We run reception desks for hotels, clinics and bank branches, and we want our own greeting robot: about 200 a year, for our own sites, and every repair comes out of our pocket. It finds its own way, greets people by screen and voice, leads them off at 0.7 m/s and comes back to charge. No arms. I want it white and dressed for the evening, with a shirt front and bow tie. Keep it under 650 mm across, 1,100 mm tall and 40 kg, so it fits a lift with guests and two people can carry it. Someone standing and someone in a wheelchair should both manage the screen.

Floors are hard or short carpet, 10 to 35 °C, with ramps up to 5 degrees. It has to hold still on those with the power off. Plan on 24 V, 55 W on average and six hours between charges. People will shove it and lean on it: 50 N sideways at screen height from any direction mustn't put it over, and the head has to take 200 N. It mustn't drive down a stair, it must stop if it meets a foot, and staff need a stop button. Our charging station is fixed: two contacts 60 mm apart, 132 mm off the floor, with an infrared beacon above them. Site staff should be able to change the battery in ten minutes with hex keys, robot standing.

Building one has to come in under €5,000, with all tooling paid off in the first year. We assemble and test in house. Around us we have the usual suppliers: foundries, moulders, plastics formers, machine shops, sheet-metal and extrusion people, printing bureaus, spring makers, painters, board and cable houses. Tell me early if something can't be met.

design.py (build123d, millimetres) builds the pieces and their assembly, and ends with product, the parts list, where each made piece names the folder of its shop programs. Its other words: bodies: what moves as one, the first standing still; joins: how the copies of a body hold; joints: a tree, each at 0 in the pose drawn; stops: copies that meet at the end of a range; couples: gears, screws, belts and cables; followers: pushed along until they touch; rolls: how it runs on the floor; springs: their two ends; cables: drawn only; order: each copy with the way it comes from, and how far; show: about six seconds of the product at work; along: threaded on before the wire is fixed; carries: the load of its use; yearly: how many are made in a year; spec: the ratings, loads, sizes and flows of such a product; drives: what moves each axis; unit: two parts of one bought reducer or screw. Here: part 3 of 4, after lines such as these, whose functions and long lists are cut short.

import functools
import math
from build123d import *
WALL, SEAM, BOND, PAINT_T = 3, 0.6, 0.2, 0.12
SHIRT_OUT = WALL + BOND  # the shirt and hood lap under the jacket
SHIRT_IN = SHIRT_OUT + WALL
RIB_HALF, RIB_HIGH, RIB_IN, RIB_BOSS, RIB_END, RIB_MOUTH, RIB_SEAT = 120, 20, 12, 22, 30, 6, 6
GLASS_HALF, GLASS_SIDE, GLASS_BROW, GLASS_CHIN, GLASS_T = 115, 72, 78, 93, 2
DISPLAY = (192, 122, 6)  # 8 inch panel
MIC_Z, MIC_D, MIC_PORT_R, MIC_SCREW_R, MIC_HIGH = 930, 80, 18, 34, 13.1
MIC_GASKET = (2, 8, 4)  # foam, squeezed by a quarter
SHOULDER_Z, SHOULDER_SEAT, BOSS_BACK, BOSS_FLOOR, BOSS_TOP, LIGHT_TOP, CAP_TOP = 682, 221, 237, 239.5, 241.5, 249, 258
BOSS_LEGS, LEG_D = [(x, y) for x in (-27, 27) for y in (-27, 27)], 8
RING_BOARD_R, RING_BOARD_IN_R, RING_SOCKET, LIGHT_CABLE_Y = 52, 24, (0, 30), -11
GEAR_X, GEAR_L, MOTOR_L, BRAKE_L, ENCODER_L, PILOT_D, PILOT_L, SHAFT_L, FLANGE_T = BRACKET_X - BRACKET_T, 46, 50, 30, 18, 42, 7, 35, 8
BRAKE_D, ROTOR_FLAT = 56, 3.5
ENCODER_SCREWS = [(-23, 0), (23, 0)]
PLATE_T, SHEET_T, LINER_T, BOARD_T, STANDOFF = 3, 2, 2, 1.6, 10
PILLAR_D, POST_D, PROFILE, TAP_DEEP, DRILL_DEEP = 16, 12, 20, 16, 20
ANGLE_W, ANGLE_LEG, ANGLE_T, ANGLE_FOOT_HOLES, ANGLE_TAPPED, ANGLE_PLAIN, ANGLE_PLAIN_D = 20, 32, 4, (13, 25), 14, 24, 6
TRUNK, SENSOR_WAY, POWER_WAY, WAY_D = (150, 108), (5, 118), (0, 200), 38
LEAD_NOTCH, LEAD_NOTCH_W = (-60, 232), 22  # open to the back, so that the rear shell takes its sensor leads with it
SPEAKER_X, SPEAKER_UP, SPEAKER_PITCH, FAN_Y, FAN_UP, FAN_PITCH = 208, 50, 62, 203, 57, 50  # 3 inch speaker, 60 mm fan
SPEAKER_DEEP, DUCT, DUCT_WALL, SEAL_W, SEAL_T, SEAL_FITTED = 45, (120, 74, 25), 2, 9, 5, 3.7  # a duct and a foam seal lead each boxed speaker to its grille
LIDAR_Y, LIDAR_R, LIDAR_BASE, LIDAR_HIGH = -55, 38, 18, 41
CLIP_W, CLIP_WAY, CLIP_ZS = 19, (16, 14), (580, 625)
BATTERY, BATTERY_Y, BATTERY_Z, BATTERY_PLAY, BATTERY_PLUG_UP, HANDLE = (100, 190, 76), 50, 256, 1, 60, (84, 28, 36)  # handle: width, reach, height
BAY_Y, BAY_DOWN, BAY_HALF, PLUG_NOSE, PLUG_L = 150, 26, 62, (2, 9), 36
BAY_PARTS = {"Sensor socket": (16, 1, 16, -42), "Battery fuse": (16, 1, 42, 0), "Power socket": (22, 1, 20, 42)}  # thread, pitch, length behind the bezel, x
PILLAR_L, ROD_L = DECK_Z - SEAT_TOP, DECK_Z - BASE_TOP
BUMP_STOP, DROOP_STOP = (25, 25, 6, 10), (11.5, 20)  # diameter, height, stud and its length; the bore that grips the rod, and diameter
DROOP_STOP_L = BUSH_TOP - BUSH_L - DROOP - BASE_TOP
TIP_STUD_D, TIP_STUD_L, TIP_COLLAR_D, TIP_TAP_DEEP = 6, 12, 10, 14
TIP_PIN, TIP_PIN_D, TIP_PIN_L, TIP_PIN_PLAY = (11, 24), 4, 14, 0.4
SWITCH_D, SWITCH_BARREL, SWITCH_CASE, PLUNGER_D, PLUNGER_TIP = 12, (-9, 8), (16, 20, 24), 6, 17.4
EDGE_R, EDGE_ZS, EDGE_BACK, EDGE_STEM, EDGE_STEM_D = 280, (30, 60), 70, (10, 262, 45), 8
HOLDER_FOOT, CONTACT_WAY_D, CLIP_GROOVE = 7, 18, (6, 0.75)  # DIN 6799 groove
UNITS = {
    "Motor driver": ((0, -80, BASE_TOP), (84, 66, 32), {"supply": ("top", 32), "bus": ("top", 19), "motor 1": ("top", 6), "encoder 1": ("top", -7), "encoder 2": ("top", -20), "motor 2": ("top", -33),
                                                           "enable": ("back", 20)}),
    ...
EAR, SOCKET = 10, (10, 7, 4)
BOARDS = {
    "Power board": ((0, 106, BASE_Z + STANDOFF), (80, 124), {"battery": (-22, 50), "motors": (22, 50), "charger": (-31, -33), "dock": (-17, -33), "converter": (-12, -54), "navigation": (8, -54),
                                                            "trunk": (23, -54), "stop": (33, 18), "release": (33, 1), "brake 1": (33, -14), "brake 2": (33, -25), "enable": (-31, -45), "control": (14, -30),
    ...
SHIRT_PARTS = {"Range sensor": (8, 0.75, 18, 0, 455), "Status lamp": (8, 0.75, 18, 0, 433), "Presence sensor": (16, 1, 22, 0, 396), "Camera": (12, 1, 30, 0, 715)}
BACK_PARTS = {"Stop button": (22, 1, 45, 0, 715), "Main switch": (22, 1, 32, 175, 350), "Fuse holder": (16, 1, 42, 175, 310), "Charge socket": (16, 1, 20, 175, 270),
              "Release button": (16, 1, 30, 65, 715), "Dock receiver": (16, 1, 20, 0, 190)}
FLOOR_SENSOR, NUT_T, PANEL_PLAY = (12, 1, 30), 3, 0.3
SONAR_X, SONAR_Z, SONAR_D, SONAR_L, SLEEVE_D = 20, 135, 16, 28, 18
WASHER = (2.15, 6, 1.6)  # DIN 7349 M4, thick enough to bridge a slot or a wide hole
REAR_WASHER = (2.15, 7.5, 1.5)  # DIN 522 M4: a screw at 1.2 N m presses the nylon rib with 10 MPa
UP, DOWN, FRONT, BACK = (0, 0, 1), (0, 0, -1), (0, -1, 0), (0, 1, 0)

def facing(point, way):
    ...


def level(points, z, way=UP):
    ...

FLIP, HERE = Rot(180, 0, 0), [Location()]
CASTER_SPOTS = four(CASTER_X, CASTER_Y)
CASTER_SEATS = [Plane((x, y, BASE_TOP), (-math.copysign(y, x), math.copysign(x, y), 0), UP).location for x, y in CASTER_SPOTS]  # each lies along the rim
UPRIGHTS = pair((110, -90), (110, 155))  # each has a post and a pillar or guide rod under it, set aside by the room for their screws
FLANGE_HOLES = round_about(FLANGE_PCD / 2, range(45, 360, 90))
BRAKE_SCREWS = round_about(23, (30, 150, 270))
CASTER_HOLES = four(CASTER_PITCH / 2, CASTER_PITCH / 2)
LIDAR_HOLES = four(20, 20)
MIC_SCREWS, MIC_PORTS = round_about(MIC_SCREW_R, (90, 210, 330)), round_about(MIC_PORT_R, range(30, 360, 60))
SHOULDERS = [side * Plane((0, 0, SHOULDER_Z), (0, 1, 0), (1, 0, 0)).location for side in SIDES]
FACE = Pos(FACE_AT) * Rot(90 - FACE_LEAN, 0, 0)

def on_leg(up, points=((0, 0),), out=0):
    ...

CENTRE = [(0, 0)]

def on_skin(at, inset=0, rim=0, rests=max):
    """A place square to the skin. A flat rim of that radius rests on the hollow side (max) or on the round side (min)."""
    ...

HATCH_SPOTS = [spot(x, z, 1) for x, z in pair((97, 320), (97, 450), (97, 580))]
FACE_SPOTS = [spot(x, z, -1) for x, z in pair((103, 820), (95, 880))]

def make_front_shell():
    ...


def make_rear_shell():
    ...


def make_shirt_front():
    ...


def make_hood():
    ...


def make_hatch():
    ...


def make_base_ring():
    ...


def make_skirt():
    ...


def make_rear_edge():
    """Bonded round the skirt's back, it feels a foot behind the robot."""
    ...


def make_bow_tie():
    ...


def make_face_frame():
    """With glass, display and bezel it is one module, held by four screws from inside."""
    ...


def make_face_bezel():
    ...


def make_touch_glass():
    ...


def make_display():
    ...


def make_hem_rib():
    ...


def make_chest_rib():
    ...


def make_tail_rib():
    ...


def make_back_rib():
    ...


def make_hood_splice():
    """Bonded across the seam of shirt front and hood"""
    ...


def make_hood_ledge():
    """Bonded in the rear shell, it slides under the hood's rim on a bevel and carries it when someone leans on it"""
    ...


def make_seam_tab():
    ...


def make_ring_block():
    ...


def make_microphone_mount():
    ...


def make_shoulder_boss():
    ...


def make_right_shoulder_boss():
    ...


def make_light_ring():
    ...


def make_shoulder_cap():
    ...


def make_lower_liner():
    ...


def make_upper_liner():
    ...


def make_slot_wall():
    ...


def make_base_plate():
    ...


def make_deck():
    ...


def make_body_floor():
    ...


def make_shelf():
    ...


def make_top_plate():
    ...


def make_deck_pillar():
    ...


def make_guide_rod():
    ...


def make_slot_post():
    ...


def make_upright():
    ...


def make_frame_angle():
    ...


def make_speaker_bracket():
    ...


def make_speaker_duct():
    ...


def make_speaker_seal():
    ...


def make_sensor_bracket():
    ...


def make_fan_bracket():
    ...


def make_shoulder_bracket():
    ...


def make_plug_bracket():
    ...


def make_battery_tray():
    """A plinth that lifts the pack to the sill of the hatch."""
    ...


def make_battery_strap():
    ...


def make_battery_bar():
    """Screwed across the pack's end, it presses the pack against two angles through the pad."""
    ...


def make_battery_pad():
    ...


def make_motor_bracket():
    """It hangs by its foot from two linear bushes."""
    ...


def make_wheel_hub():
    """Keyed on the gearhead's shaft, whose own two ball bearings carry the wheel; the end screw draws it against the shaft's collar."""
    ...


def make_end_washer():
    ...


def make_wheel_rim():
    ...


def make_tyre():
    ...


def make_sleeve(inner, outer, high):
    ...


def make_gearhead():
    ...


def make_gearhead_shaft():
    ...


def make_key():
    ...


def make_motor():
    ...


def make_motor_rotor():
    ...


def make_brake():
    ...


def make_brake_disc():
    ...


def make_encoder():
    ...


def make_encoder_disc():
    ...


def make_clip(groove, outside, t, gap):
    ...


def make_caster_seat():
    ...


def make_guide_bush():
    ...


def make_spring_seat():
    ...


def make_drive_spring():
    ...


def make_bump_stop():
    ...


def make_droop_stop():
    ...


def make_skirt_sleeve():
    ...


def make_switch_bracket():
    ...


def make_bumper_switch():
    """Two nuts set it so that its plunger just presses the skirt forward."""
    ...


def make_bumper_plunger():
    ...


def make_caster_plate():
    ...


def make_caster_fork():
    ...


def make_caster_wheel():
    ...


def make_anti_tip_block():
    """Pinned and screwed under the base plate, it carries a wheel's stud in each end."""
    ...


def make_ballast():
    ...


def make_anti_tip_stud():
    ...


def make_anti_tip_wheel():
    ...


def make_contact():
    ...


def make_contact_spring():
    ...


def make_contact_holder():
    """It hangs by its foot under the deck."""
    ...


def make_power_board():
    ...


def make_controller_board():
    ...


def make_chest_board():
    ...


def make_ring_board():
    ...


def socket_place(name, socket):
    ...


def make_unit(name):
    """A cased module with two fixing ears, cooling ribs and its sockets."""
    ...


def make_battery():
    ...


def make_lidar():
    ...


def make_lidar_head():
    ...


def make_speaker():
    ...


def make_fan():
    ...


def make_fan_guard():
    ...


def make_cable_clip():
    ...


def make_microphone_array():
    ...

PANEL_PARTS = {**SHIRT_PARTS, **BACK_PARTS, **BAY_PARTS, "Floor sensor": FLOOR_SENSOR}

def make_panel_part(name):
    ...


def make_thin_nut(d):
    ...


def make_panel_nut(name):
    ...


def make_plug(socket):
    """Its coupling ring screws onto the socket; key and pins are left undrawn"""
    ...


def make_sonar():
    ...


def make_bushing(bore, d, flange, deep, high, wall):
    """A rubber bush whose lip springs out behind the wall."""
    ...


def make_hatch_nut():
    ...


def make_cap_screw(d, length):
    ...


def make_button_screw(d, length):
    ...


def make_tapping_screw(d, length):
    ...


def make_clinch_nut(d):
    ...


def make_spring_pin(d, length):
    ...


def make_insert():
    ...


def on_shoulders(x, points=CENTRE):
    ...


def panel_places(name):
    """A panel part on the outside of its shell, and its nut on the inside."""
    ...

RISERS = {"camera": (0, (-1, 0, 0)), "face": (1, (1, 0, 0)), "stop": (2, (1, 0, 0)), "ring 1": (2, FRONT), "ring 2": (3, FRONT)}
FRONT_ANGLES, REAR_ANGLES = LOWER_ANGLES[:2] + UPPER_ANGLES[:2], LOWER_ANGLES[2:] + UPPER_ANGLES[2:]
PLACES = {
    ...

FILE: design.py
    "Face bezel": [FACE * Pos(0, 0, -GLASS_T)],
    "Touch glass": [FACE],
    "Display": [FACE],
    "Face insert": [on_skin(s, SHIRT_OUT - 2 * BOND) * FLIP for s in FACE_SPOTS],
    "Face screw": [on_skin(s, SHIRT_IN + BOND / 4, 4) * FLIP for s in FACE_SPOTS],
    "Microphone array": [Pos(0, 0, MIC_Z)],
    "Microphone gasket": level(MIC_PORTS, MIC_Z + MIC_HIGH),
    "Microphone screw": level(MIC_SCREWS, MIC_Z - BOARD_T, DOWN),
    **{key: places for name in SHIRT_PARTS | BACK_PARTS for key, places in panel_places(name).items()},
    "Rib insert": [a * on_leg(ANGLE_PLAIN)[0] * FLIP for a in FRONT_ANGLES],
    "Front washer": [a * on_leg(ANGLE_PLAIN, out=-ANGLE_T)[0] * FLIP for a in FRONT_ANGLES],
    "Front screw": [a * on_leg(ANGLE_PLAIN, out=-ANGLE_T - WASHER[2])[0] * FLIP for a in FRONT_ANGLES],
    "Rear washer": [a * on_leg(ANGLE_TAPPED, out=RIB_SEAT)[0] for a in REAR_ANGLES],
    "Rear screw": [a * on_leg(ANGLE_TAPPED, out=RIB_SEAT + REAR_WASHER[2])[0] for a in REAR_ANGLES],
    "Hatch nut": [on_skin(s, WALL + BOND / 4, 10) * FLIP for s in HATCH_SPOTS],
    "Hatch screw": [on_skin(s, -WALL - BOND / 2 - PAINT_T) for s in HATCH_SPOTS],
    "Left shoulder boss": SHOULDERS[:1],
    "Right shoulder boss": SHOULDERS[1:],
    "Ring board": on_shoulders(BOSS_FLOOR),
    "Boss screw": on_shoulders(BOSS_FLOOR + BOARD_T, BOSS_LEGS),
    "Light ring": on_shoulders(BOSS_FLOOR),
    "Shoulder cap": SHOULDERS,
}


def placed(name, piece):
    return [place * piece for place in PLACES[name]]


def copies(name, first=1, last=None):
    return [f"{name}-{k}" for k in range(first, (last or len(PLACES[name])) + 1)]


def share(name, k, of=2):
    """The k-th of equal shares of a piece's copies: one side's, or one plate's."""
    count = len(PLACES[name]) // of
    return copies(name, (k - 1) * count + 1, k * count)


def place_of(copy):
    name, _, k = copy.rpartition("-")
    return PLACES[name][int(k) - 1]


# ---------------------------------------------------------------- order of assembly


def put(names, way=None, travel=60):
    return [{"put": [names] if isinstance(names, str) else names, **({"from": list(way), "travel": travel} if way else {})}]


def fit(names, travel=35, sense=1):
    """Copies that come in along their own axes, one step for each direction."""
    ways = {}
    for name in [names] if isinstance(names, str) else names:
        ways.setdefault(tuple(round(sense * v, 5) + 0.0 for v in Plane(place_of(name)).z_dir), []).append(name)
    return [step for way, group in ways.items() for step in put(group, way, travel)]


def aside(name, steps, way, travel):
    return [{"group": name, "steps": steps}, *put("@" + name, way, travel)]


def led_in(name, steps, path):
    return [{"group": name, "steps": steps}, {"put": ["@" + name], "path": path}]


def drive_steps(k):
    out, inward = [(side * (3 - 2 * k), 0, 0) for side in (1, -1)]
    one = lambda *names: [f"{name}-{k}" for name in names]
    gearmotor = (put(one("Motor", "Motor rotor")) + put(one("Brake", "Brake disc"), inward) + fit(share("Brake screw", k), 50) + put(one("Encoder", "Encoder disc"), inward) + fit(share("Encoder screw", k))
                 + put(one("Gearhead", "Gearhead pinion", "Gearhead shaft"), out) + fit(share("Motor screw", k), 100) + put(one("Key"), (0, out[0], 0), 20))
    wheel = put(one("Wheel rim")) + [{"put": one("Tyre"), "in_place": "poured"}]  # pressed and cured onto the rim
    module = (put(one("Motor bracket")) + fit(share("Guide bush", k) + one("Bump stop"), 70) + fit(share("Bush screw", k))
              + aside(f"gearmotor {k}", gearmotor, inward, 90) + fit(share("Gearhead screw", k), 70)
              + put(one("Wheel hub"), out) + fit(one("End washer")) + fit(one("End screw")) + aside(f"wheel {k}", wheel, out, 60) + fit(share("Wheel screw", k)))
    return aside(f"drive {k}", module, UP, 170) + fit(share("Spring seat", k)) + fit(share("Drive spring", k))


def caster_steps(k):
    steps = (put(f"Caster seat-{k}") + fit(share("Caster nut", k, 4)) + fit(f"Deck pillar-{k}") + fit(f"Pillar screw-{k}", 60)
             + put([f"Caster {part}-{k}" for part in ("plate", "fork", "wheel")], DOWN)
             + [{"put": [screw], "path": [[0, 0, -12], list(Plane(CASTER_SEATS[k - 1]).y_dir * 2 * y)]} for screw, (_, y) in zip(share("Caster screw", k, 4), CASTER_HOLES)])
    return aside(f"caster {k}", steps, UP, 120) + fit(share("Seat screw", k, 4), 100)


def tip_steps(k):
    steps = put(f"Anti-tip block-{k}") + fit(share("Anti-tip pin", k)) + fit(share("Anti-tip stud", k) + share("Anti-tip wheel", k))
    return aside(f"anti-tip {k}", steps, DOWN, 60) + fit(share("Anti-tip screw", k))


def eye_steps(*numbers):
    return [step for k in numbers for step in aside(f"eye {k}", put(f"Sensor bracket-{k}") + fit(f"Floor sensor-{k}") + fit(f"Floor sensor nut-{k}"), UP, 60) + fit(share("Sensor screw", k, 5))]


def switch_steps(k):
    return aside(f"switch {k}", put([f"Bumper switch-{k}", f"Bumper plunger-{k}"]) + fit(f"Switch nut-{k}"), BACK, 25) + fit(f"Switch nut-{k + 2}")


def contact_steps(k):
    steps = put(f"Contact holder-{k}") + fit(f"Contact spring-{k}") + fit(f"Contact-{k}", 60) + put(f"Contact clip-{k}", UP, 15)
    return aside(f"contact {k}", steps, DOWN, 60) + fit(share("Holder screw", k))


def with_washers(name, travel, first=1):
    """Screws that come with their washers on them."""
    return [step for k, screw in enumerate(copies(f"{name} screw", first), first)
            for step in aside(screw.lower(), put(f"{name} washer-{k}") + fit(screw), Plane(place_of(screw)).z_dir, travel)]


def hem_screw_steps(k):
    """It comes from behind, between the battery's strap and the uprights."""
    return led_in(f"hem screw {k}", put(f"Front washer-{k}") + fit(f"Front screw-{k}"), [[0, 100, 0], [0, 0, 35], [33 * (3 - 2 * k), 0, 0], [0, 420, 0]])


def panel_steps(parts):
    return [step for name in parts for step in fit(f"{name}-1", 60) + fit(f"{name} nut-1", 50)]


def board_steps(name, k):
    return put(f"{name}-1", UP) + fit(share("Board screw", k, 3))


BASE_NUTS = copies("Seat nut") + copies("Plate nut")


def assembly_order():
    """The robot is built on a stand that leaves its underside free; the deck presses the drive springs down their rods; the battery goes in last, through the hatch."""
    base = (put("Base plate-1") + fit(BASE_NUTS) + put(share("Standoff", 1, 3), DOWN) + tip_steps(1) + tip_steps(2) + put("Ballast-1", DOWN) + fit(copies("Ballast screw")) + [step for k in range(1, 5) for step in caster_steps(k)]
            + fit(copies("Guide rod")) + fit(share("Rod screw", 1)) + fit(copies("Droop stop"), 150) + drive_steps(1) + drive_steps(2)
            + put("Switch bracket-1", UP) + fit(copies("Switch screw")) + switch_steps(1) + switch_steps(2)
            + put("Skirt-1", DOWN, 140) + put(copies("Skirt sleeve"), DOWN) + fit(copies("Skirt screw")) + put("Rear edge-1", BACK)
            + put(["Motor driver-1", "Converter-1"], UP, 150) + fit(copies("Module screw", 1, 4)) + board_steps("Power board", 1))
    deck = (put("Deck-1") + put(share("Standoff", 2, 3), DOWN) + fit(copies("Holder nut") + copies("Grommet", 1, 3) + copies("Cable clip", 1, 3)) + contact_steps(1) + contact_steps(2) + eye_steps(4, 5)
            + put(["Lidar-1", "Lidar head-1"], UP) + fit(copies("Lidar screw"))
            + aside("slot wall", put("Slot wall-1") + fit("Wall grommet-1"), UP, 60) + fit(copies("Wall screw")) + put(copies("Slot post"), UP) + fit(share("Post screw", 1))
            + put("Navigation computer-1", UP) + fit(copies("Module screw", 5, 6)) + board_steps("Controller board", 2))
    ring = (put("Base ring-1") + [step for k in range(1, 5) for step in aside(f"block {k}", put(f"Ring block-{k}") + fit(f"Ring insert-{k}"), DOWN, 70)]
            + fit(share("Sonar sleeve", 1)) + fit(share("Sonar", 1)))
    shelf = (put("Shelf-1") + put(share("Standoff", 3, 3), DOWN) + fit("Grommet-6") + put([*copies("Speaker bracket"), "Fan bracket-1"], UP) + aside("plugs", put("Plug bracket-1") + panel_steps(BAY_PARTS), DOWN, 60)
             + fit(copies("Foot screw", 1, 8)) + fit([*copies("Speaker"), "Fan-1"], 50) + fit(["Fan guard-1", *copies("Speaker duct")]) + fit(copies("Speaker screw") + copies("Fan screw")) + fit(copies("Speaker seal"))
             + put(["Interaction computer-1", "Router-1", "Amplifier-1"], UP) + fit(copies("Module screw", 7)) + board_steps("Chest board", 3))
    top = put("Top plate-1") + put(share("Frame angle", 3, 4), UP) + fit(share("Angle screw", 3, 4)) + put(copies("Shoulder bracket"), DOWN) + fit(copies("Foot screw", 9))
    tray = put("Battery tray-1") + fit(copies("Strap nut")) + put([*share("Frame angle", 4, 4), "Battery strap-1"], UP) + fit(share("Angle screw", 4, 4) + copies("Strap screw"))
    tower = (put("Body floor-1") + fit(copies("Tray nut") + copies("Grommet", 4, 5)) + put(share("Frame angle", 1, 4) + copies("Upright"), UP) + fit(share("Angle screw", 1, 4) + share("Upright screw", 1))
             + put("Upper liner-1", DOWN) + fit(copies("Liner screw")) + eye_steps(1, 2, 3))
    microphones = put("Microphone array-1") + fit(copies("Microphone gasket"))
    face = put("Face frame-1") + fit(copies("Face insert")) + fit(["Touch glass-1", "Display-1"]) + fit("Face bezel-1")
    front = (put("Front shell-1") + put("Shirt front-1", BACK, 300) + put("Hood-1", BACK, 300) + [{"put": ["Hood splice-1"], "path": [[0, 80, 0], [0, 0, -30], [0, 350, 0]]}]
             + put(["Hem rib-1", "Chest rib-1"], BACK, 300) + fit(copies("Rib insert"))
             + fit(copies("Seam tab"), sense=-1) + put("Microphone mount-1", DOWN) + aside("microphones", microphones, DOWN, 60) + fit(copies("Microphone screw"))
             + put("Bow tie-1", FRONT) + panel_steps(SHIRT_PARTS) + aside("face", face, Plane(FACE).z_dir, 60) + fit(copies("Face screw")))
    rear = put("Rear shell-1") + put(["Tail rib-1", "Back rib-1", "Hood ledge-1"], FRONT, 300) + fit(copies("Hatch nut")) + panel_steps(BACK_PARTS) + fit(share("Sonar sleeve", 2)) + fit(share("Sonar", 2))
    return (base + aside("deck", deck, UP, 80) + fit(share("Pillar screw", 2) + share("Rod screw", 2)) + aside("ring", ring, FRONT, 300) + put("Lower liner-1", UP, 70) + fit(copies("Ring screw"))
            + aside("tower", tower, UP, 60) + fit(share("Post screw", 2)) + aside("tray", tray, UP, 560) + fit(copies("Tray screw")) + put(share("Frame angle", 2, 4), UP, 420) + with_washers("Shelf", 40)
            + aside("shelf", shelf, UP, 400) + fit(share("Angle screw", 2, 4)) + aside("top", top, UP, 140) + fit(share("Upright screw", 2)) + fit(copies("Cable clip", 4))
            + aside("front", front, FRONT, 500) + hem_screw_steps(1) + hem_screw_steps(2) + with_washers("Front", 520, 3)
            + aside("rear", rear, BACK, 320) + with_washers("Rear", 60) + fit(["Sensor plug-1", "Power plug-1"], 130)
            + fit(["Left shoulder boss-1", "Right shoulder boss-1"]) + fit(copies("Ring board")) + fit(copies("Boss screw")) + fit(copies("Light ring")) + fit(copies("Shoulder cap"))
            + put("Battery-1", BACK, 340) + led_in("bar", put("Battery bar-1") + fit("Battery pad-1"), [[0, 40, 0], [0, 0, 25], [0, 100, 0]])
            + fit(copies("Bar screw"), 140) + put("Hatch-1", BACK) + fit(copies("Hatch screw")))


def all_joins():
    each = lambda names, host, how: [[name, host, how] for name in names]
    pairs = lambda a, b, how: [[name, f"{b}-{k * len(PLACES[b]) // len(PLACES[a]) + 1}", how] for k, name in enumerate(copies(a))]
    # The knurled brass inserts are set hot, and the rubber bushes also catch by their lips
    return (each(BASE_NUTS + share("Standoff", 1, 3), "Base plate-1", "press") + each(share("Standoff", 2, 3) + copies("Grommet", 1, 3), "Deck-1", "press")
            + each(copies("Grommet", 4, 5), "Body floor-1", "press") + each([*share("Standoff", 3, 3), "Grommet-6"], "Shelf-1", "press")
            + each(share("Rib insert", 1), "Hem rib-1", "press") + each(share("Rib insert", 2), "Chest rib-1", "press")
            + [join for a, b in (("Caster nut", "Caster seat"), ("Holder nut", "Deck"), ("Tray nut", "Body floor"), ("Strap nut", "Battery tray"), ("Face insert", "Face frame"), ("Ring insert", "Ring block"),
                                 ("Sonar", "Sonar sleeve"), ("Wall grommet", "Slot wall"), ("Droop stop", "Guide rod"), ("Anti-tip pin", "Anti-tip block")) for join in pairs(a, b, "press")]
            + each(share("Sonar sleeve", 1), "Base ring-1", "press") + each(share("Sonar sleeve", 2), "Rear shell-1", "press")
            + pairs("Tyre", "Wheel rim", "overmould")
            # Retaining compound on the motor shafts, structural acrylic adhesive on the shells, which a jig locates; adhesive tape under glass, pads, seals and clips
            + pairs("Gearhead pinion", "Motor rotor", "glue") + pairs("Encoder disc", "Motor rotor", "glue") + pairs("Brake disc", "Motor rotor", "glue") + pairs("Speaker seal", "Speaker duct", "glue")
            + each(["Shirt front-1", "Hood-1", "Hem rib-1", *copies("Seam tab")], "Front shell-1", "glue") + each(["Chest rib-1", "Bow tie-1", "Hood splice-1"], "Shirt front-1", "glue")
            + each(["Tail rib-1", "Back rib-1", "Hood ledge-1", *copies("Hatch nut")], "Rear shell-1", "glue") + pairs("Ring block", "Base ring", "glue")
            + each(["Microphone mount-1", "Hood splice-1"], "Hood-1", "glue")
            + pairs("Rear edge", "Skirt", "glue") + pairs("Battery pad", "Battery bar", "glue") + pairs("Microphone gasket", "Microphone array", "glue")
            + each(copies("Cable clip", 1, 3), "Deck-1", "glue")
            + [[clip, f"Upright-{k + 1}", "glue"] for clip, k in zip(copies("Cable clip", 4), (k for k, _ in RISERS.values() for _ in CLIP_ZS))]
            + each(["Touch glass-1", "Face bezel-1"], "Face frame-1", "glue") + [["Shoulder cap-1", "Left shoulder boss-1", "snap"], ["Shoulder cap-2", "Right shoulder boss-1", "snap"]])


# ---------------------------------------------------------------- harness


def plug(name, socket, along=0):
    """Where a lead leaves a socket, and its direction."""
    if name in BOARDS:
        return Vector(BOARDS[name][0]) + Vector(*BOARDS[name][2][socket], BOARD_T + 1) + Vector(0, along, 0), Vector(UP)
    at = Plane(Pos(UNITS[name][0]) * socket_place(name, socket) * Pos(along, 0, SOCKET[2]))
    return at.origin, at.z_dir


def tail(copy, point=None, way=DOWN, along=0):
    at = Plane(place_of(copy) * facing(point or (0, 0, -PANEL_PARTS[copy.rpartition("-")[0]][2]), way))
    return at.origin + Vector(along, 0, 0), at.z_dir


def cable(d, colour, start, moves, end, body="frame"):
    """A lead from one plug to another. Each move names the coordinates that change; the corners are rounded to four diameters where there is room, and the first moves with the body."""
    corners = [start[0], start[0] + start[1] * 4 * d]
    for move in moves:
        corners.append(Vector(*(move.get(axis, value) for axis, value in zip("xyz", corners[-1]))))
    corners += [end[0] + end[1] * 4 * d, end[0]]
    kept = corners[:1]
    for here, ahead in zip(corners[1:], corners[2:]):
        if min((here - kept[-1]).length, (ahead - here).length) > 0.1 and 1 < (here - kept[-1]).get_angle(ahead - here) < 179:
            kept.append(here)
    kept.append(corners[-1])
    legs = [b - a for a, b in zip(kept, kept[1:])]
    wants = [0, *(4 * d * math.tan(math.radians(a.get_angle(b)) / 2) for a, b in zip(legs, legs[1:])), 0]
    room = [min(1, leg.length / (a + b or 1)) for leg, a, b in zip(legs, wants, wants[1:])]
    through = [(kept[0], legs[0])]
    for k in range(1, len(kept) - 1):
        back = wants[k] * min(room[k - 1], room[k])
        through += [(kept[k] - legs[k - 1].normalized() * back, legs[k - 1]), (kept[k] + legs[k].normalized() * back, legs[k])]
    through.append((kept[-1], legs[-1]))
    through = [a for a, b in zip(through, [*through[1:], None]) if b is None or (a[0] - b[0]).length > 0.5]
    return {"d": d, "finish": colour + " rubber",
            "through": [["frame" if k > 2 else body, [round(v, 2) for v in point], [round(v, 3) for v in way.normalized()]] for k, (point, way) in enumerate(through)]}


def lane(way, dx, dy):
    return dict(x=way[0] + dx, y=way[1] + dy)


def riser(name, aside=0):
    """Into an upright's clips, and out of them above."""
    k, face = RISERS[name]
    out = PROFILE / 2 + 2 + CLIP_WAY[1] / 2
    return [dict(z=CLIP_ZS[0] - 30, **lane(UPRIGHTS[k], face[0] * out, face[1] * out + aside)), dict(z=CLIP_ZS[1] + 25)]


def over(end):
    return dict(x=end[0].X, y=end[0].Y)


def harness():
    power, control, chest = (functools.partial(plug, name) for name in BOARDS)
    driver, converter, navigation, computer, router, amplifier = (functools.partial(plug, name) for name in UNITS)
    down_to = lambda d, colour, start, moves, end, **more: cable(d, colour, start, [*moves, over(end)], end, **more)
    battery = lambda x: tail("Battery-1", (x, BATTERY[1] / 2 + 8, BATTERY_PLUG_UP), BACK)
    motor = lambda k: tail(f"Motor-{k}", (0, 43, -30), BACK)
    encoder = lambda k: tail(f"Encoder-{k}", (0, 23, -9), BACK)
    brake = lambda k: tail(f"Brake-{k}", (0, BRAKE_D / 2 + 5, -18), BACK)
    sonar = lambda k: tail(f"Sonar-{k}", (0, 0, -SONAR_L))
    pin = lambda kind, u, v: tail(f"{kind} plug-1", (u, v, PLUG_L), UP)
    pole = lambda kind, u, v: tail(f"{kind} socket-1", (u, v, -BAY_PARTS[f"{kind} socket"][2]))
    carrier = {1: "left carrier", 2: "right carrier"}
    cores = [("red", 1.25), ("black", -1.25)]
    x, y, z = (lambda v, axis=axis: {axis: v} for axis in "xyz")
    return [
        # Battery and its fuse; the charge lead joins here, ahead of the main switch
        cable(4.4, "red", battery(-4), [y(180), x(-72), dict(y=62, z=364), x(-3.5)], tail("Battery fuse-1", along=-3.5)),
        down_to(3.6, "black", battery(4), [lane(POWER_WAY, -9, -4), z(142), dict(z=100, **over(power("battery", 3.6)))], power("battery", 3.6)),
        cable(4.4, "red", tail("Battery fuse-1", (3.5, -2.3, -BAY_PARTS["Battery fuse"][2])), [y(88), x(38)], pole("Power", -4, -3)),
        down_to(4.4, "red", tail("Battery fuse-1", (3.5, 2.3, -BAY_PARTS["Battery fuse"][2])), [y(70), x(80), z(240), y(182), lane(POWER_WAY, 3, -9), z(140), dict(z=100, **over(power("pack")))], power("pack")),
        down_to(3.6, "red", pole("Power", 4, -3), [y(108), x(91), z(246), y(196), lane(POWER_WAY, 7, 0), z(132), dict(x=-10, y=165, z=90)], power("battery", -3.6)),
        down_to(5, "black", pole("Power", 0, 4), [y(96), x(86), z(234), y(208), lane(POWER_WAY, -3, 7), z(118), dict(x=-42, y=150)], power("charger")),
        # The rear shell's fuse, main switch and charge socket hang on the power plug
        cable(4.4, "red", pin("Power", -4, -3), [y(210), dict(x=120, y=192, z=345), dict(x=130, y=150, z=340)], tail("Fuse holder-1", along=-3.5)),
        cable(3.6, "red", tail("Fuse holder-1", along=3.5), [], tail("Main switch-1", along=4)),
        cable(3.6, "red", pin("Power", 4, -3), [y(203), dict(x=112, y=194), dict(x=138, y=153, z=372)], tail("Main switch-1", along=-4)),
        cable(5, "black", pin("Power", 0, 4), [y(216), dict(x=95, y=210, z=300), dict(x=118, y=188, z=262)], tail("Charge socket-1")),
        *(down_to(2.5, colour, tail(f"Contact-{k}", (0, 0, 0)), [y(205), dict(x=side * 50, y=170), dict(y=110, z=125)], (power("dock")[0] + Vector(side * 2.5, 0, 0), Vector(UP)), body=body)
          for k, side, colour, body in ((1, 1, "red", "left contact"), (2, -1, "black", "right contact"))),
        # Drives: each lead has a free, level span that follows the suspension
        down_to(7, "black", power("motors"), [z(112), dict(x=10, y=40), y(-50)], driver("supply")),
        *(down_to(7, "black", motor(k), [dict(y=-135, z=135)], driver(f"motor {k}"), body=carrier[k]) for k in (1, 2)),
        *(down_to(4, "grey", encoder(k), [z(126), dict(x=side * 50, y=-85)], driver(f"encoder {k}"), body=carrier[k]) for k, side in ((1, 1), (2, -1))),
        *(down_to(3, "black", brake(k), [z(139), dict(x=side * 70, y=85)], power(f"brake {k}"), body=carrier[k]) for k, side in ((1, 1), (2, -1))),
        cable(3, "yellow", power("enable"), [z(70), dict(x=-5, y=30), dict(x=20, y=-10, z=46)], driver("enable")),
        down_to(3, "grey", driver("bus"), [z(145), y(112), lane(TRUNK, -9, 4), z(206)], control("bus")),
        # 12 V and control in the base
        down_to(6, "black", converter("lead"), [z(100), dict(x=-13.5, y=-125)], power("converter")),
        cable(4, "black", power("navigation"), [z(90), dict(z=135, **lane(TRUNK, 0, 10)), z(196), y(150), dict(x=20, y=165), dict(x=-30, z=183)], navigation("supply")),
        down_to(4, "grey", power("control"), [z(90), dict(z=135, **lane(TRUNK, -9, -3)), z(198)], control("control")),
        cable(3, "grey", control("host"), [z(206), y(150), dict(x=10, y=174), dict(x=-45, z=183)], navigation("host")),
        *(cable(3, colour, tail("Lidar-1", (-side, LIDAR_R, 15), BACK), [y(53 - side)], navigation("lidar", -side)) for colour, side in (("black", 2), ("grey", -2))),
        # Front ultrasonic sensors, bumper, floor sensors and range sensor
        *(down_to(3, "grey", sonar(k), [dict(x=side * 2, y=-205, z=158), y(80), lane(SENSOR_WAY, side * 2, -4), z(196 + 3 * k)], control(f"sonar {k}")) for k, side in ((1, 1), (2, -1))),
        *(down_to(3, "grey", tail(f"Bumper switch-{k}", (0, 0, SWITCH_BARREL[0] - SWITCH_CASE[2])), [dict(x=side * 2, z=153), y(80), lane(SENSOR_WAY, side * 2, 4), z(204 + 3 * k)], control(f"bumper {k}"))
          for k, side in ((1, 1), (2, -1))),
        down_to(3, "grey", tail("Rear edge-1", EDGE_STEM, FRONT), [y(210), z(190), x(34)], control("edge"), body="skirt"),
        *(down_to(3, "grey", tail(f"Floor sensor-{k}"), [dict(x=88 + side * 4, y=-108 + side * 4, z=234), y(10), dict(x=60 + side * 8, y=42, z=228), z(199 + 4 * k)], control(f"floor {k}"))
          for k, side in ((1, 0), (2, 1), (3, -1))),
        down_to(3, "grey", tail("Floor sensor-4"), [dict(x=128, y=160, z=212), y(90), dict(y=26, z=200)], control("floor 4")),
        down_to(3, "grey", tail("Floor sensor-5"), [dict(x=-85, y=195, z=212), dict(x=120, y=140), y(48)], control("floor 5")),
        cable(3, "grey", tail("Range sensor-1"), [y(-200), dict(x=-86, y=-150, z=400), z(300), dict(y=-105, z=228), y(10), dict(x=1, y=68), z(183)], navigation("range")),
        # The rear shell's sensors hang on the sensor plug
        *(cable(d, "grey", start, [*moves, lane(LEAD_NOTCH, u, 0), z(345), dict(x=BAY_PARTS["Sensor socket"][3] + u, z=364)], pin("Sensor", u, 0))
          for d, u, start, moves in ((3, 3.6, sonar(3), [dict(x=45, y=228, z=200)]), (4, 0, tail("Dock receiver-1"), []), (3, -3.6, sonar(4), []))),
        *(down_to(d, "grey", pole("Sensor", u, 0), [y(112 - u), x(-86 - u), z(236 - u), x(over(control(name))["x"] - 22), z(200)], control(name))
          for d, u, name in ((3, 3.6, "sonar 3"), (4, 0, "dock"), (3, -3.6, "sonar 4"))),
        # Trunk: 12 V, stop loop, brake release and network
        down_to(5, "black", power("trunk"), [z(90), dict(z=135, **lane(TRUNK, 7, -7)), z(445)], chest("trunk")),
        cable(4, "yellow", power("stop"), [z(90), dict(z=135, **lane(TRUNK, 9, 2)), z(470), *riser("stop", -3), dict(y=125, z=680), dict(x=0, y=150, z=715)], tail("Stop button-1")),
        cable(3, "grey", power("release"), [z(90), dict(z=135, **lane(TRUNK, 8, 9)), z(470), *riser("stop", 3), dict(y=178, z=680), dict(x=80, z=710)], tail("Release button-1")),
        cable(5, "blue", navigation("lan"), [y(182), dict(x=-20, z=207), dict(x=80, y=150), dict(x=115, y=130, z=190), lane(TRUNK, 0, 1), z(430), dict(x=85, y=130), dict(x=0, y=160), dict(x=-48, z=408)],
              router("trunk")),
        # Chest
        cable(4, "black", chest("computer"), [z(440), dict(x=45, y=0), z(408)], computer("supply")),
        cable(3, "grey", chest("gpio"), [z(436), dict(x=20, y=0), z(408)], computer("gpio")),
        cable(3, "black", chest("router"), [z(425), y(142), dict(x=-28, z=408)], router("supply")),
        cable(4, "blue", computer("lan"), [y(35), z(455), dict(x=-68, y=168), z(408)], router("lan")),  # 50 mm are free before each jack
        down_to(3, "black", chest("amplifier"), [z(440)], amplifier("supply")),
        down_to(3, "grey", computer("audio"), [z(445)], amplifier("audio")),
        cable(3, "black", amplifier("speaker 1"), [z(465), dict(x=110, y=-10), dict(x=135, y=0, z=443)], tail("Speaker-1", (0, 0, -SPEAKER_DEEP))),
        cable(3, "black", amplifier("speaker 2"), [z(443), y(0)], tail("Speaker-2", (0, 0, -SPEAKER_DEEP))),
        *(cable(1.4, colour, chest("fan", side), [z(450 - side), y(FAN_Y + 7)], tail("Fan-1", (-30, -side, 7), (-1, 0, 0))) for colour, side in cores),
        *(down_to(1.4, colour, tail("Status lamp-1", along=side), [dict(x=6 + side, y=-150, z=450 + side)], chest("lamp", side)) for colour, side in cores),
        down_to(2.5, "grey", tail("Presence sensor-1"), [dict(x=70, y=-150, z=450)], chest("presence")),
        # Shoulders and head
        *(cable(2.5, "black", chest(f"ring {k}"), [z(480), *riser(f"ring {k}"), dict(x=side * 180, y=LIGHT_CABLE_Y, z=SHOULDER_Z), x(side * (BOSS_FLOOR + 4))],
                tail(f"Ring board-{k}", (0, RING_SOCKET[1] - 4, 4), FRONT)) for k, side in ((1, 1), (2, -1))),
        cable(6, "black", computer("display"), [z(480), *riser("face", -3.5), dict(x=-70, z=700), z(770), dict(x=0, y=-150, z=772), dict(y=-180, z=795)], tail("Display-1", (0, -25, -GLASS_T - DISPLAY[2]))),
        cable(4, "grey", computer("camera"), [z(480), *riser("camera"), dict(x=0, y=-180, z=668)], tail("Camera-1")),
        cable(4, "grey", computer("mic"), [z(480), *riser("face", 4), dict(x=-78, z=700), z(800), dict(x=0, y=0, z=890)], tail("Microphone array-1", (0, 0, -6))),
    ]


if __name__ == "__main__":
    assembly = Compound(children=[
        *placed("Base plate", make_base_plate()),  # Base plate
        *placed("Motor bracket", make_motor_bracket()),  # Motor bracket
        *placed("Guide rod", make_guide_rod()),  # Guide rod
        *placed("Rod screw", make_button_screw(6, 16)),  # Rod screw
        *placed("Guide bush", make_guide_bush()),  # Guide bush
        *placed("Bush screw", make_button_screw(4, 12)),  # Bush screw
        *placed("Motor", make_motor()),  # Motor
        *placed("Motor rotor", make_motor_rotor()),  # Motor rotor
        *placed("Motor screw", make_cap_screw(5, 16)),  # Motor screw
        *placed("Brake", make_brake()),  # Brake
        *placed("Brake disc", make_brake_disc()),  # Brake disc
        *placed("Brake screw", make_cap_screw(3, 35)),  # Brake screw
        *placed("Encoder", make_encoder()),  # Encoder
        *placed("Encoder disc", make_encoder_disc()),  # Encoder disc
        *placed("Encoder screw", make_cap_screw(3, 8)),  # Encoder screw
        *placed("Gearhead", make_gearhead()),  # Gearhead
        *placed("Gearhead pinion", make_sleeve(4.015, 7, 13)),  # Gearhead pinion
        *placed("Gearhead shaft", make_gearhead_shaft()),  # Gearhead shaft
        *placed("Key", make_key()),  # Key
        *placed("Gearhead screw", make_button_screw(6, 16)),  # Gearhead screw
        *placed("Wheel hub", make_wheel_hub()),  # Wheel hub
        *placed("End washer", make_end_washer()),  # End washer
        *placed("End screw", make_cap_screw(4, 12)),  # End screw
        *placed("Wheel rim", make_wheel_rim()),  # Wheel rim
        *placed("Tyre", make_tyre()),  # Tyre
        *placed("Wheel screw", make_cap_screw(5, 12)),  # Wheel screw
        *placed("Caster seat", make_caster_seat()),  # Caster seat
        *placed("Seat nut", make_clinch_nut(5)),  # Seat nut
        *placed("Seat screw", make_cap_screw(5, 10)),  # Seat screw
        *placed("Caster plate", make_caster_plate()),  # Caster plate
        *placed("Caster fork", make_caster_fork()),  # Caster fork
        *placed("Caster wheel", make_caster_wheel()),  # Caster wheel
        *placed("Caster nut", make_clinch_nut(5)),  # Caster nut
        *placed("Caster screw", make_button_screw(5, 10)),  # Caster screw
        *placed("Anti-tip block", make_anti_tip_block()),  # Anti-tip block
        *placed("Anti-tip pin", make_spring_pin(TIP_PIN_D, TIP_PIN_L)),  # Anti-tip pin
        *placed("Anti-tip screw", make_cap_screw(5, 12)),  # Anti-tip screw
        *placed("Ballast", make_ballast()),  # Ballast
        *placed("Ballast screw", make_cap_screw(5, 12)),  # Ballast screw
        *placed("Anti-tip stud", make_anti_tip_stud()),  # Anti-tip stud
        *placed("Anti-tip wheel", make_anti_tip_wheel()),  # Anti-tip wheel
        *placed("Spring seat", make_spring_seat()),  # Spring seat
        *placed("Drive spring", make_drive_spring()),  # Drive spring
        *placed("Bump stop", make_bump_stop()),  # Bump stop
        *placed("Droop stop", make_droop_stop()),  # Droop stop
        *placed("Plate nut", make_clinch_nut(4)),  # Plate nut
        *placed("Battery tray", make_battery_tray()),  # Battery tray
        *placed("Tray nut", make_clinch_nut(4)),  # Tray nut
        *placed("Tray screw", make_button_screw(4, 8)),  # Tray screw
        *placed("Battery pad", make_battery_pad()),  # Battery pad
        *placed("Battery", make_battery()),  # Battery
        *placed("Battery strap", make_battery_strap()),  # Battery strap
        *placed("Strap nut", make_clinch_nut(4)),  # Strap nut
        *placed("Strap screw", make_button_screw(4, 8)),  # Strap screw
        *placed("Battery bar", make_battery_bar()),  # Battery bar
        *placed("Bar screw", make_button_screw(4, 10)),  # Bar screw
        *placed("Plug bracket", make_plug_bracket()),  # Plug bracket
        *placed("Sensor socket", make_panel_part("Sensor socket")),  # Sensor socket
        *placed("Sensor socket nut", make_panel_nut("Sensor socket")),  # Sensor socket nut
        *placed("Sensor plug", make_plug("Sensor socket")),  # Sensor plug
        *placed("Power socket", make_panel_part("Power socket")),  # Power socket

        *placed("Power socket nut", make_panel_nut("Power socket")),  # Power socket nut
        *placed("Power plug", make_plug("Power socket")),  # Power plug
        *placed("Battery fuse", make_panel_part("Battery fuse")),  # Battery fuse
        *placed("Battery fuse nut", make_panel_nut("Battery fuse")),  # Battery fuse nut
        *placed("Motor driver", make_unit("Motor driver")),  # Motor driver
        *placed("Converter", make_unit("Converter")),  # Converter
        *placed("Navigation computer", make_unit("Navigation computer")),  # Navigation computer
        *placed("Interaction computer", make_unit("Interaction computer")),  # Interaction computer
        *placed("Router", make_unit("Router")),  # Router
        *placed("Amplifier", make_unit("Amplifier")),  # Amplifier
        *placed("Power board", make_power_board()),  # Power board
        *placed("Controller board", make_controller_board()),  # Controller board
        *placed("Chest board", make_chest_board()),  # Chest board
        *placed("Module screw", make_button_screw(3, 6)),  # Module screw
        *placed("Standoff", make_sleeve(1.5, 2.1, STANDOFF)),  # Standoff
        *placed("Board screw", make_button_screw(3, 8)),  # Board screw
        *placed("Floor sensor", make_panel_part("Floor sensor")),  # Floor sensor
        *placed("Floor sensor nut", make_panel_nut("Floor sensor")),  # Floor sensor nut
        *placed("Sensor bracket", make_sensor_bracket()),  # Sensor bracket
        *placed("Sensor screw", make_button_screw(3, 6)),  # Sensor screw
        *placed("Rear edge", make_rear_edge()),  # Rear edge
        *placed("Skirt", make_skirt()),  # Skirt
        *placed("Skirt sleeve", make_skirt_sleeve()),  # Skirt sleeve
        *placed("Skirt screw", make_button_screw(4, 12)),  # Skirt screw
        *placed("Switch bracket", make_switch_bracket()),  # Switch bracket
        *placed("Switch screw", make_button_screw(3, 6)),  # Switch screw
        *placed("Bumper switch", make_bumper_switch()),  # Bumper switch
        *placed("Bumper plunger", make_bumper_plunger()),  # Bumper plunger
        *placed("Switch nut", make_thin_nut(SWITCH_D)),  # Switch nut
        *placed("Contact holder", make_contact_holder()),  # Contact holder
        *placed("Holder nut", make_clinch_nut(4)),  # Holder nut
        *placed("Holder screw", make_button_screw(4, 12)),  # Holder screw
        *placed("Contact", make_contact()),  # Contact
        *placed("Contact spring", make_contact_spring()),  # Contact spring
        *placed("Contact clip", make_clip(CLIP_GROOVE[0], 12, 0.7, 5.3)),  # Contact clip
        *placed("Deck pillar", make_deck_pillar()),  # Deck pillar
        *placed("Pillar screw", make_button_screw(6, 16)),  # Pillar screw
        *placed("Deck", make_deck()),  # Deck
        *placed("Grommet", make_bushing(WAY_D - 4, WAY_D + 0.2, WAY_D + 5, 5, 2, PLATE_T)),  # Grommet
        *placed("Lidar", make_lidar()),  # Lidar
        *placed("Lidar head", make_lidar_head()),  # Lidar head
        *placed("Lidar screw", make_button_screw(3, 8)),  # Lidar screw
        *placed("Slot wall", make_slot_wall()),  # Slot wall
        *placed("Wall grommet", make_bushing(9, 12.2, 15, 4, 1.5, SHEET_T)),  # Wall grommet
        *placed("Wall screw", make_button_screw(3, 6)),  # Wall screw
        *placed("Slot post", make_slot_post()),  # Slot post
        *placed("Post screw", make_button_screw(6, 16)),  # Post screw
        *placed("Base ring", make_base_ring()),  # Base ring
        *placed("Ring block", make_ring_block()),  # Ring block
        *placed("Ring insert", make_insert()),  # Ring insert
        *placed("Ring screw", make_button_screw(4, 12)),  # Ring screw
        *placed("Sonar sleeve", make_bushing(SONAR_D - 0.2, SLEEVE_D + 0.5, 21, 8, 1, WALL + 0.4)),  # Sonar sleeve
        *placed("Sonar", make_sonar()),  # Sonar
        *placed("Lower liner", make_lower_liner()),  # Lower liner
        *placed("Upper liner", make_upper_liner()),  # Upper liner
        *placed("Liner screw", make_button_screw(3, 6)),  # Liner screw
        *placed("Body floor", make_body_floor()),  # Body floor
        *placed("Upright", make_upright()),  # Upright
        *placed("Upright screw", make_button_screw(6, 16)),  # Upright screw
        *placed("Frame angle", make_frame_angle()),  # Frame angle
        *placed("Angle screw", make_button_screw(4, 8)),  # Angle screw
        *placed("Shelf washer", make_sleeve(*WASHER)),  # Shelf washer
        *placed("Shelf screw", make_button_screw(4, 30)),  # Shelf screw
        *placed("Shelf", make_shelf()),  # Shelf
        *placed("Speaker bracket", make_speaker_bracket()),  # Speaker bracket
        *placed("Speaker", make_speaker()),  # Speaker
        *placed("Speaker duct", make_speaker_duct()),  # Speaker duct
        *placed("Speaker seal", make_speaker_seal()),  # Speaker seal
        *placed("Speaker screw", make_button_screw(3, 8)),  # Speaker screw
        *placed("Fan bracket", make_fan_bracket()),  # Fan bracket
        *placed("Fan", make_fan()),  # Fan
        *placed("Fan guard", make_fan_guard()),  # Fan guard
        *placed("Fan screw", make_button_screw(3, 20)),  # Fan screw
        *placed("Cable clip", make_cable_clip()),  # Cable clip
        *placed("Top plate", make_top_plate()),  # Top plate
        *placed("Shoulder bracket", make_shoulder_bracket()),  # Shoulder bracket
        *placed("Foot screw", make_button_screw(3, 8)),  # Foot screw
        *placed("Front shell", make_front_shell()),  # Front shell
        *placed("Shirt front", make_shirt_front()),  # Shirt front
        *placed("Hood", make_hood()),  # Hood
        *placed("Bow tie", make_bow_tie()),  # Bow tie
        *placed("Hem rib", make_hem_rib()),  # Hem rib
        *placed("Chest rib", make_chest_rib()),  # Chest rib
        *placed("Microphone mount", make_microphone_mount()),  # Microphone mount
        *placed("Rear shell", make_rear_shell()),  # Rear shell
        *placed("Tail rib", make_tail_rib()),  # Tail rib
        *placed("Back rib", make_back_rib()),  # Back rib
        *placed("Hood splice", make_hood_splice()),  # Hood splice
        *placed("Hood ledge", make_hood_ledge()),  # Hood ledge
        *placed("Hatch", make_hatch()),  # Hatch
        *placed("Seam tab", make_seam_tab()),  # Seam tab
        *placed("Face frame", make_face_frame()),  # Face frame
        *placed("Face bezel", make_face_bezel()),  # Face bezel
        *placed("Touch glass", make_touch_glass()),  # Touch glass
        *placed("Display", make_display()),  # Display
        *placed("Face insert", make_insert()),  # Face insert
        *placed("Face screw", make_button_screw(4, 10)),  # Face screw
        *placed("Microphone array", make_microphone_array()),  # Microphone array
        *placed("Microphone gasket", make_sleeve(*MIC_GASKET)),  # Microphone gasket
        *placed("Microphone screw", make_tapping_screw(2.9, 9.5)),  # Microphone screw
        *placed("Range sensor", make_panel_part("Range sensor")),  # Range sensor
        *placed("Range sensor nut", make_panel_nut("Range sensor")),  # Range sensor nut
        *placed("Status lamp", make_panel_part("Status lamp")),  # Status lamp
        *placed("Status lamp nut", make_panel_nut("Status lamp")),  # Status lamp nut
        *placed("Presence sensor", make_panel_part("Presence sensor")),  # Presence sensor
        *placed("Presence sensor nut", make_panel_nut("Presence sensor")),  # Presence sensor nut
        *placed("Camera", make_panel_part("Camera")),  # Camera
        *placed("Camera nut", make_panel_nut("Camera")),  # Camera nut
        *placed("Stop button", make_panel_part("Stop button")),  # Stop button
        *placed("Stop button nut", make_panel_nut("Stop button")),  # Stop button nut
        *placed("Main switch", make_panel_part("Main switch")),  # Main switch
        *placed("Main switch nut", make_panel_nut("Main switch")),  # Main switch nut
        *placed("Fuse holder", make_panel_part("Fuse holder")),  # Fuse holder
        *placed("Fuse holder nut", make_panel_nut("Fuse holder")),  # Fuse holder nut
        *placed("Charge socket", make_panel_part("Charge socket")),  # Charge socket
        *placed("Charge socket nut", make_panel_nut("Charge socket")),  # Charge socket nut
        *placed("Release button", make_panel_part("Release button")),  # Release button
        *placed("Release button nut", make_panel_nut("Release button")),  # Release button nut
        *placed("Dock receiver", make_panel_part("Dock receiver")),  # Dock receiver
        *placed("Dock receiver nut", make_panel_nut("Dock receiver")),  # Dock receiver nut
        *placed("Rib insert", make_insert()),  # Rib insert
        *placed("Front washer", make_sleeve(*WASHER)),  # Front washer
        *placed("Front screw", make_button_screw(4, 12)),  # Front screw
        *placed("Rear washer", make_sleeve(*REAR_WASHER)),  # Rear washer
        *placed("Rear screw", make_cap_screw(4, 12)),  # Rear screw
        *placed("Hatch nut", make_hatch_nut()),  # Hatch nut
        *placed("Hatch screw", make_button_screw(4, 12)),  # Hatch screw
        *placed("Left shoulder boss", make_shoulder_boss()),  # Left shoulder boss
        *placed("Right shoulder boss", make_right_shoulder_boss()),  # Right shoulder boss
        *placed("Ring board", make_ring_board()),  # Ring board
        *placed("Boss screw", make_button_screw(3, 25)),  # Boss screw
        *placed("Light ring", make_light_ring()),  # Light ring
        *placed("Shoulder cap", make_shoulder_cap()),  # Shoulder cap
    ])

WHITE, GREY, BLACK = "#e9e9e2 paint", "#a9a9ad paint", "#161616 paint"


def made(material, finish, *names):
    return {name: {"folder": name.lower().replace(" ", "_").replace("-", "_"), "material": material, "finish": finish} for name in names}


def stock(size, *names):
    return {name: {"bought": size} for name in names}


def bought(what, grams, finish="black plastic", material="ABS", **more):
    return {"bought": what, "grams": grams, "finish": finish, "material": material, **more}


def threads(d, pitch, points, z0, z1, male=False):
    return [{"male": male, "d": d, "pitch": pitch, "from": [x, y, z0], "to": [x, y, z1]} for x, y in points]


def thin_nut(d, pitch):
    return bought(f"panel nut M{d}x{pitch}", round(d / 6), "nickel", "brass", threads=threads(d, pitch, CENTRE, 0, NUT_T))


def panel(name, what, grams, finish="black plastic", nose=()):
    d, pitch, behind = PANEL_PARTS[name][:3]
    return {name: bought(what, grams, finish, threads=[*threads(d, pitch, CENTRE, 0, -behind, True), *nose]), name + " nut": thin_nut(d, pitch)}


def coupling(kind, poles, grams):
    d, pitch = BAY_PARTS[f"{kind} socket"][:2]
    return {**panel(f"{kind} socket", f"keyed panel socket M{d}, {poles}", grams, nose=threads(d, pitch, CENTRE, *PLUG_NOSE, True)),
            f"{kind} plug": bought(f"keyed cable plug M{d}, {poles}", grams, threads=threads(d, pitch, CENTRE, PLUG_NOSE[0], PLUG_NOSE[1] + 1))}


MOTOR = "brushless motor 24 V 60 W 3.8 A 3000 rpm 0.191 N m with Hall sensors, 80 mm flange"
GEARHEAD = "planetary gearbox 25:1, 80 mm flange, 12 mm keyed shaft in two ball bearings for 300 N radial, lip seal, greased for life"
BRAKE = "spring-applied brake 24 V 3 W 0.16 N m, 8 mm bore with a flat"
ENCODER = "optical kit encoder 1000 lines 5 V"
CASTER = "twin-wheel swivel castor 50 mm with ball race, 70 mm high, 40 kg"
TIP_WHEEL = "nylon-tyred ball-bearing wheel 38 x 12 on an M6 stud with hexagon socket and locking patch, 40 kg"
LIDAR = "360 degree lidar 5 V 2.5 W with its own brushless motor, 10 turns a second"
BUMPER = "plunger limit switch M12, normally closed, with a 5 N return spring; opens after 1 mm of 5"
SCREEN = "8 inch touch display 5 V 3 W with bonded cover glass"
ALUMINIUM = dict(finish="#303236 paint", material="aluminium")
HANDS = {"left": 1, "right": 2}
CORNERS = dict(zip(("front left", "front right", "rear left", "rear right"), enumerate(CASTER_SPOTS, 1)))
TIP_CORNERS = dict(zip(("front left", "front right", "rear right", "rear left"), copies("Anti-tip wheel")))
CARRIED = ("Motor bracket", "Guide bush", "Bush screw", "Spring seat", "Bump stop", "Gearhead", "Gearhead screw", "Motor", "Motor screw", "Brake", "Brake screw", "Encoder", "Encoder screw")

product = {
    "name": "Reception and guide robot",
    "yearly": 200,
    "pieces": {
        **made("ABS", WHITE, "Front shell", "Rear shell", "Base ring", "Hatch", "Face bezel"),
        **made("ABS", GREY, "Shirt front", "Hood", "Skirt"),
        **made("PA12", GREY, "Face frame"),
        **made("ABS", "black plastic", "Lower liner", "Upper liner"),
        **made("ABS", "white plastic", "Seam tab"),
        **made("PA12", WHITE, "Left shoulder boss", "Right shoulder boss", "Shoulder cap"),
        **made("PA12", BLACK, "Bow tie"),
        **made("PA12", "white plastic", "Hem rib", "Chest rib", "Tail rib", "Back rib", "Hood splice", "Hood ledge", "Ring block", "Microphone mount", "Contact holder", "Speaker duct"),
        **made("acrylic", "#9fe4f5 plastic", "Light ring"),
        **made("mild steel S235", BLACK, "Base plate"),
        **made("mild steel S235", "zinc steel", "Motor bracket", "Caster seat", "Ballast", "Battery bar", "Plug bracket", "Switch bracket", "Frame angle", "Speaker bracket", "Fan bracket", "Shoulder bracket", "End washer"),
        **made("aluminium 6061-T6", "aluminium", "Deck", "Body floor", "Shelf", "Top plate", "Deck pillar", "Wheel rim", "Anti-tip block"),
        **made("aluminium 5052-H32", "aluminium", "Battery tray", "Battery strap", "Sensor bracket"),
        **made("aluminium 5052-H32", BLACK, "Slot wall"),
        **made("aluminium 6063-T6", "aluminium", "Upright"),
        **made("steel C45", "blackened steel", "Wheel hub"),
        **made("free-cutting steel 11SMnPb30", "blackened steel", "Slot post"),
        **made("stainless steel 303", "stainless steel", "Skirt sleeve"),
        **made("acetal (POM)", "black plastic", "Spring seat"),
        **made("brass C360", "nickel", "Contact"),
        **made("spring steel", "blackened steel", "Drive spring"),
        **made("stainless steel 304", "stainless steel", "Contact spring"),
        **made("rubber NR", "black rubber", "Tyre"),
        **made("foam", "black rubber", "Battery pad"),
        **made("FR4", "green plastic", *BOARDS),
        **made("FR4", "white plastic", "Ring board"),
        "Motor": bought(MOTOR, 680, **ALUMINIUM, threads=threads(3, 0.5, BRAKE_SCREWS, -MOTOR_L, 8 - MOTOR_L)),
        "Motor rotor": bought(MOTOR, 260, "steel", "steel"),
        "Brake": bought(BRAKE, 260, "zinc steel", "steel", threads=threads(3, 0.5, ENCODER_SCREWS, -BRAKE_L, 8 - BRAKE_L)),
        "Brake disc": bought(BRAKE, 20, "steel", "steel"),
        "Gearhead": bought(GEARHEAD, 640, "aluminium", "aluminium", threads=threads(6, 1, FLANGE_HOLES, 0, -16) + threads(5, 0.8, FLANGE_HOLES, -GEAR_L, 12 - GEAR_L)),
        "Gearhead pinion": bought(GEARHEAD, 10, "steel", "steel"),
        "Gearhead shaft": bought(GEARHEAD, 200, "steel", "steel", threads=threads(4, 0.7, CENTRE, SHAFT_L, SHAFT_L - 10)),
        "Encoder": bought(ENCODER, 20),
        "Encoder disc": bought(ENCODER, 3, "aluminium", "aluminium"),
        "Key": bought("parallel key DIN 6885 A 4x4x20", 2.4, "steel", "steel"),
        **{name: bought("heavy washer DIN 7349 4.3x12x1.6", 1.2, "zinc steel", "steel") for name in ("Shelf washer", "Front washer")},
        "Rear washer": bought("wide washer DIN 522 4.3x15x1.5", 1.9, "zinc steel", "steel"),
        "Caster plate": bought(CASTER, 120, "zinc steel", "steel"),
        "Caster fork": bought(CASTER, 90, "zinc steel", "zinc"),
        "Caster wheel": bought(CASTER, 60, "black rubber", "PA6"),
        "Anti-tip pin": bought(f"slotted spring pin ISO 8752 {TIP_PIN_D}x{TIP_PIN_L}", 0.8, "blackened steel", "spring steel"),
        "Anti-tip stud": bought(TIP_WHEEL, 12, "zinc steel", "steel", threads=threads(TIP_STUD_D, 1, CENTRE, 0, -TIP_STUD_L, True)),
        "Anti-tip wheel": bought(TIP_WHEEL, 20, "black plastic", "PA6"),
        "Guide rod": bought(f"hardened and ground linear shaft 12 g6 x {ROD_L}, tapped M6 at both ends", 112, "steel", "steel",
                            threads=threads(6, 1, CENTRE, 0, TAP_DEEP) + threads(6, 1, CENTRE, ROD_L, ROD_L - TAP_DEEP)),
        "Guide bush": bought("flanged linear ball bushing LMK12LUU", 100, "steel", "steel"),
        "Bump stop": bought("rubber buffer 25x25, 70 Shore A, with M6 stud", 25, "black rubber", "rubber NR", threads=threads(BUMP_STOP[2], 1, CENTRE, 0, -BUMP_STOP[3], True)),
        "Droop stop": bought(f"push-on rubber buffer sleeve 20x{DROOP_STOP_L} for a 12 mm rod, 90 Shore A", 9, "black rubber", "rubber NBR"),
        "Bumper switch": bought(BUMPER, 25, threads=threads(SWITCH_D, 1, CENTRE, *SWITCH_BARREL, True)),
        "Bumper plunger": bought(BUMPER, 5, "steel", "steel"),
        "Switch nut": thin_nut(SWITCH_D, 1),
        "Rear edge": bought("self-adhesive pressure-sensitive edge 30 mm high, 720 long, with end resistor and plug", 180, "black rubber", "rubber"),
        "Battery": bought("lithium-ion battery pack 24 V 18 Ah 30 A with protection board, thermistor, XT60 socket and handle", 3140, "#2457a6 plastic"),
        "Motor driver": bought("two-channel brushless servo driver 24 V, 10 A a channel, CAN, torque-off input", 240, **ALUMINIUM),
        "Converter": bought("DC-DC converter 24 V to 12 V 8 A", 130, "aluminium", "aluminium"),
        "Navigation computer": bought("fanless navigation computer 12 V 10 W", 520, **ALUMINIUM),
        "Interaction computer": bought("fanless Android computer 12 V 8 W", 480, **ALUMINIUM),
        "Router": bought("wireless router module 12 V 2 W", 70),
        "Amplifier": bought("class D stereo amplifier module 12 V 6 W", 70, **ALUMINIUM),
        "Lidar": bought(LIDAR, 120, threads=threads(3, 0.5, LIDAR_HOLES, 0, 7)),
        "Lidar head": bought(LIDAR, 70),
        "Speaker": bought("full-range speaker 3 inch 4 ohm with a sealed back can", 220, material="steel"),
        "Speaker seal": bought("self-adhesive foam strip 9x5, 375 long", 1, "black rubber", "foam"),
        "Fan": bought("fan 60x15 12 V 1 W", 35),
        "Touch glass": bought(SCREEN, 185, "#101214 plastic", "glass"),
        "Display": bought(SCREEN, 210, "steel", "steel"),
        "Microphone array": bought("six-microphone USB array 5 V", 20, "green plastic", "FR4"),
        "Sonar": bought("ultrasonic range sensor 16 mm 5 V", 6, "#77797c paint", "aluminium"),
        "Sonar sleeve": bought("rubber sleeve for a 16 mm transducer", 1, "#c9c9c4 rubber", "silicone"),
        "Grommet": bought("cable grommet for a 38 mm hole", 3, "black rubber", "rubber"),
        "Wall grommet": bought("cable grommet for a 12 mm hole", 1, "black rubber", "rubber"),
        "Hatch nut": bought("bonding nut M4 on a 20 mm disc", 4, "zinc steel", "steel", threads=threads(4, 0.7, CENTRE, 0, 5)),
        "Fan guard": bought("wire finger guard 60 mm", 7, "nickel", "steel"),
        "Cable clip": bought("self-adhesive wire saddle 16x14", 1, "white plastic", "PA6"),
        "Microphone gasket": bought("self-adhesive foam ring 16x4x4", 0.1, "black rubber", "foam"),
        **panel("Range sensor", "time-of-flight range sensor 5 V, 8 x 8 zones over 60 x 60 degrees, to 3.5 m, M8 body with plug", 4),
        **panel("Status lamp", "blue LED indicator 12 V, M8 body", 4, "#8fb4ff plastic"),
        **panel("Presence sensor", "infrared presence sensor 5 V, M16 body", 8, "white plastic"),
        **panel("Camera", "wide-angle USB camera 1280x720 5 V, 110 x 70 degrees, M12 barrel", 20),
        **panel("Stop button", "latching emergency stop button 22 mm, two normally closed contacts", 55, "#c0281e plastic"),
        **panel("Main switch", "latching main switch 22 mm 24 V 20 A", 35, "steel"),
        **panel("Fuse holder", "panel fuse holder with 20 A fuse", 18),
        **panel("Charge socket", "keyed charge socket GX16, 3 poles 7 A", 14, "steel"),
        **panel("Floor sensor", "time-of-flight floor sensor 5 V, narrow beam, 20 to 1200 mm, M12 body", 12),
        **panel("Battery fuse", "panel fuse holder with 30 A fuse", 18),
        **coupling("Sensor", "12 poles 2 A", 15),
        **coupling("Power", "5 poles 30 A", 30),
        **panel("Release button", "push button 16 mm 24 V 2 A, two normally open contacts", 15, "steel"),
        **panel("Dock receiver", "two-channel infrared homing receiver 5 V, M16 body", 8),
        **stock("DIN6799 6", "Contact clip"),
        **stock("CLINCH M5", "Seat nut", "Caster nut"),
        **stock("CLINCH M4", "Plate nut", "Holder nut", "Tray nut", "Strap nut"),
        **stock("STANDOFF M3x10", "Standoff"),
        **stock("INSERT M4x8", "Face insert", "Ring insert", "Rib insert"),
        # The machine screws carry a locking patch
        **stock("ISO4762 M3x8", "Encoder screw"),
        **stock("ISO4762 M3x35", "Brake screw"),
        **stock("ISO4762 M4x12", "Rear screw", "End screw"),
        **stock("ISO4762 M5x10", "Seat screw"),
        **stock("ISO4762 M5x12", "Wheel screw", "Anti-tip screw", "Ballast screw"),
        **stock("ISO4762 M5x16", "Motor screw"),
        **stock("ISO7380 M3x20", "Fan screw"),
        **stock("ISO7380 M3x25", "Boss screw"),
        **stock("ISO7380 M3x6", "Module screw", "Wall screw", "Liner screw", "Sensor screw", "Switch screw"),
        **stock("ISO7380 M3x8", "Board screw", "Lidar screw", "Foot screw", "Speaker screw"),
        **stock("ISO7380 M4x10", "Bar screw", "Face screw"),
        **stock("ISO7380 M4x12", "Front screw", "Hatch screw", "Holder screw", "Skirt screw", "Bush screw"),
        **stock("ISO7380 M4x30", "Shelf screw"),
        **stock("ISO7380 M4x8", "Tray screw", "Strap screw", "Angle screw"),
        **stock("ISO7380 M5x10", "Caster screw"),
        **stock("ISO7380 M6x16", "Pillar screw", "Rod screw", "Post screw", "Upright screw", "Gearhead screw"),
        **stock("TAPPING 2.9x9.5", "Microphone screw"),
        "Ring screw": {"bought": "ISO7380 M4x12", "finish": "blackened steel"},
    },
    "bodies": {
        "frame": [],
        **{f"{hand} wheel": [copy for name in ("Tyre", "Wheel rim", "Wheel screw", "Wheel hub", "End washer", "End screw", "Key", "Gearhead shaft") for copy in share(name, k)]
           for hand, k in HANDS.items()},
        **{f"{hand} rotor": [f"Motor rotor-{k}", f"Gearhead pinion-{k}", f"Brake disc-{k}", f"Encoder disc-{k}"] for hand, k in HANDS.items()},
        **{f"{hand} contact": [f"Contact-{k}", f"Contact clip-{k}"] for hand, k in HANDS.items()},
        **{f"{hand} carrier": [copy for name in CARRIED for copy in share(name, k)] for hand, k in HANDS.items()},
        **{f"{corner} fork": [f"Caster fork-{k}"] for corner, (k, _) in CORNERS.items()},
        **{f"{corner} roller": [f"Caster wheel-{k}"] for corner, (k, _) in CORNERS.items()},
        **{f"{corner} anti-tip wheel": [copy] for corner, copy in TIP_CORNERS.items()},
        "skirt": ["Skirt-1", "Rear edge-1"],
        **{f"{hand} plunger": [f"Bumper plunger-{k}"] for hand, k in HANDS.items()},
        "lidar head": ["Lidar head-1"],
    },
    "joins": all_joins(),
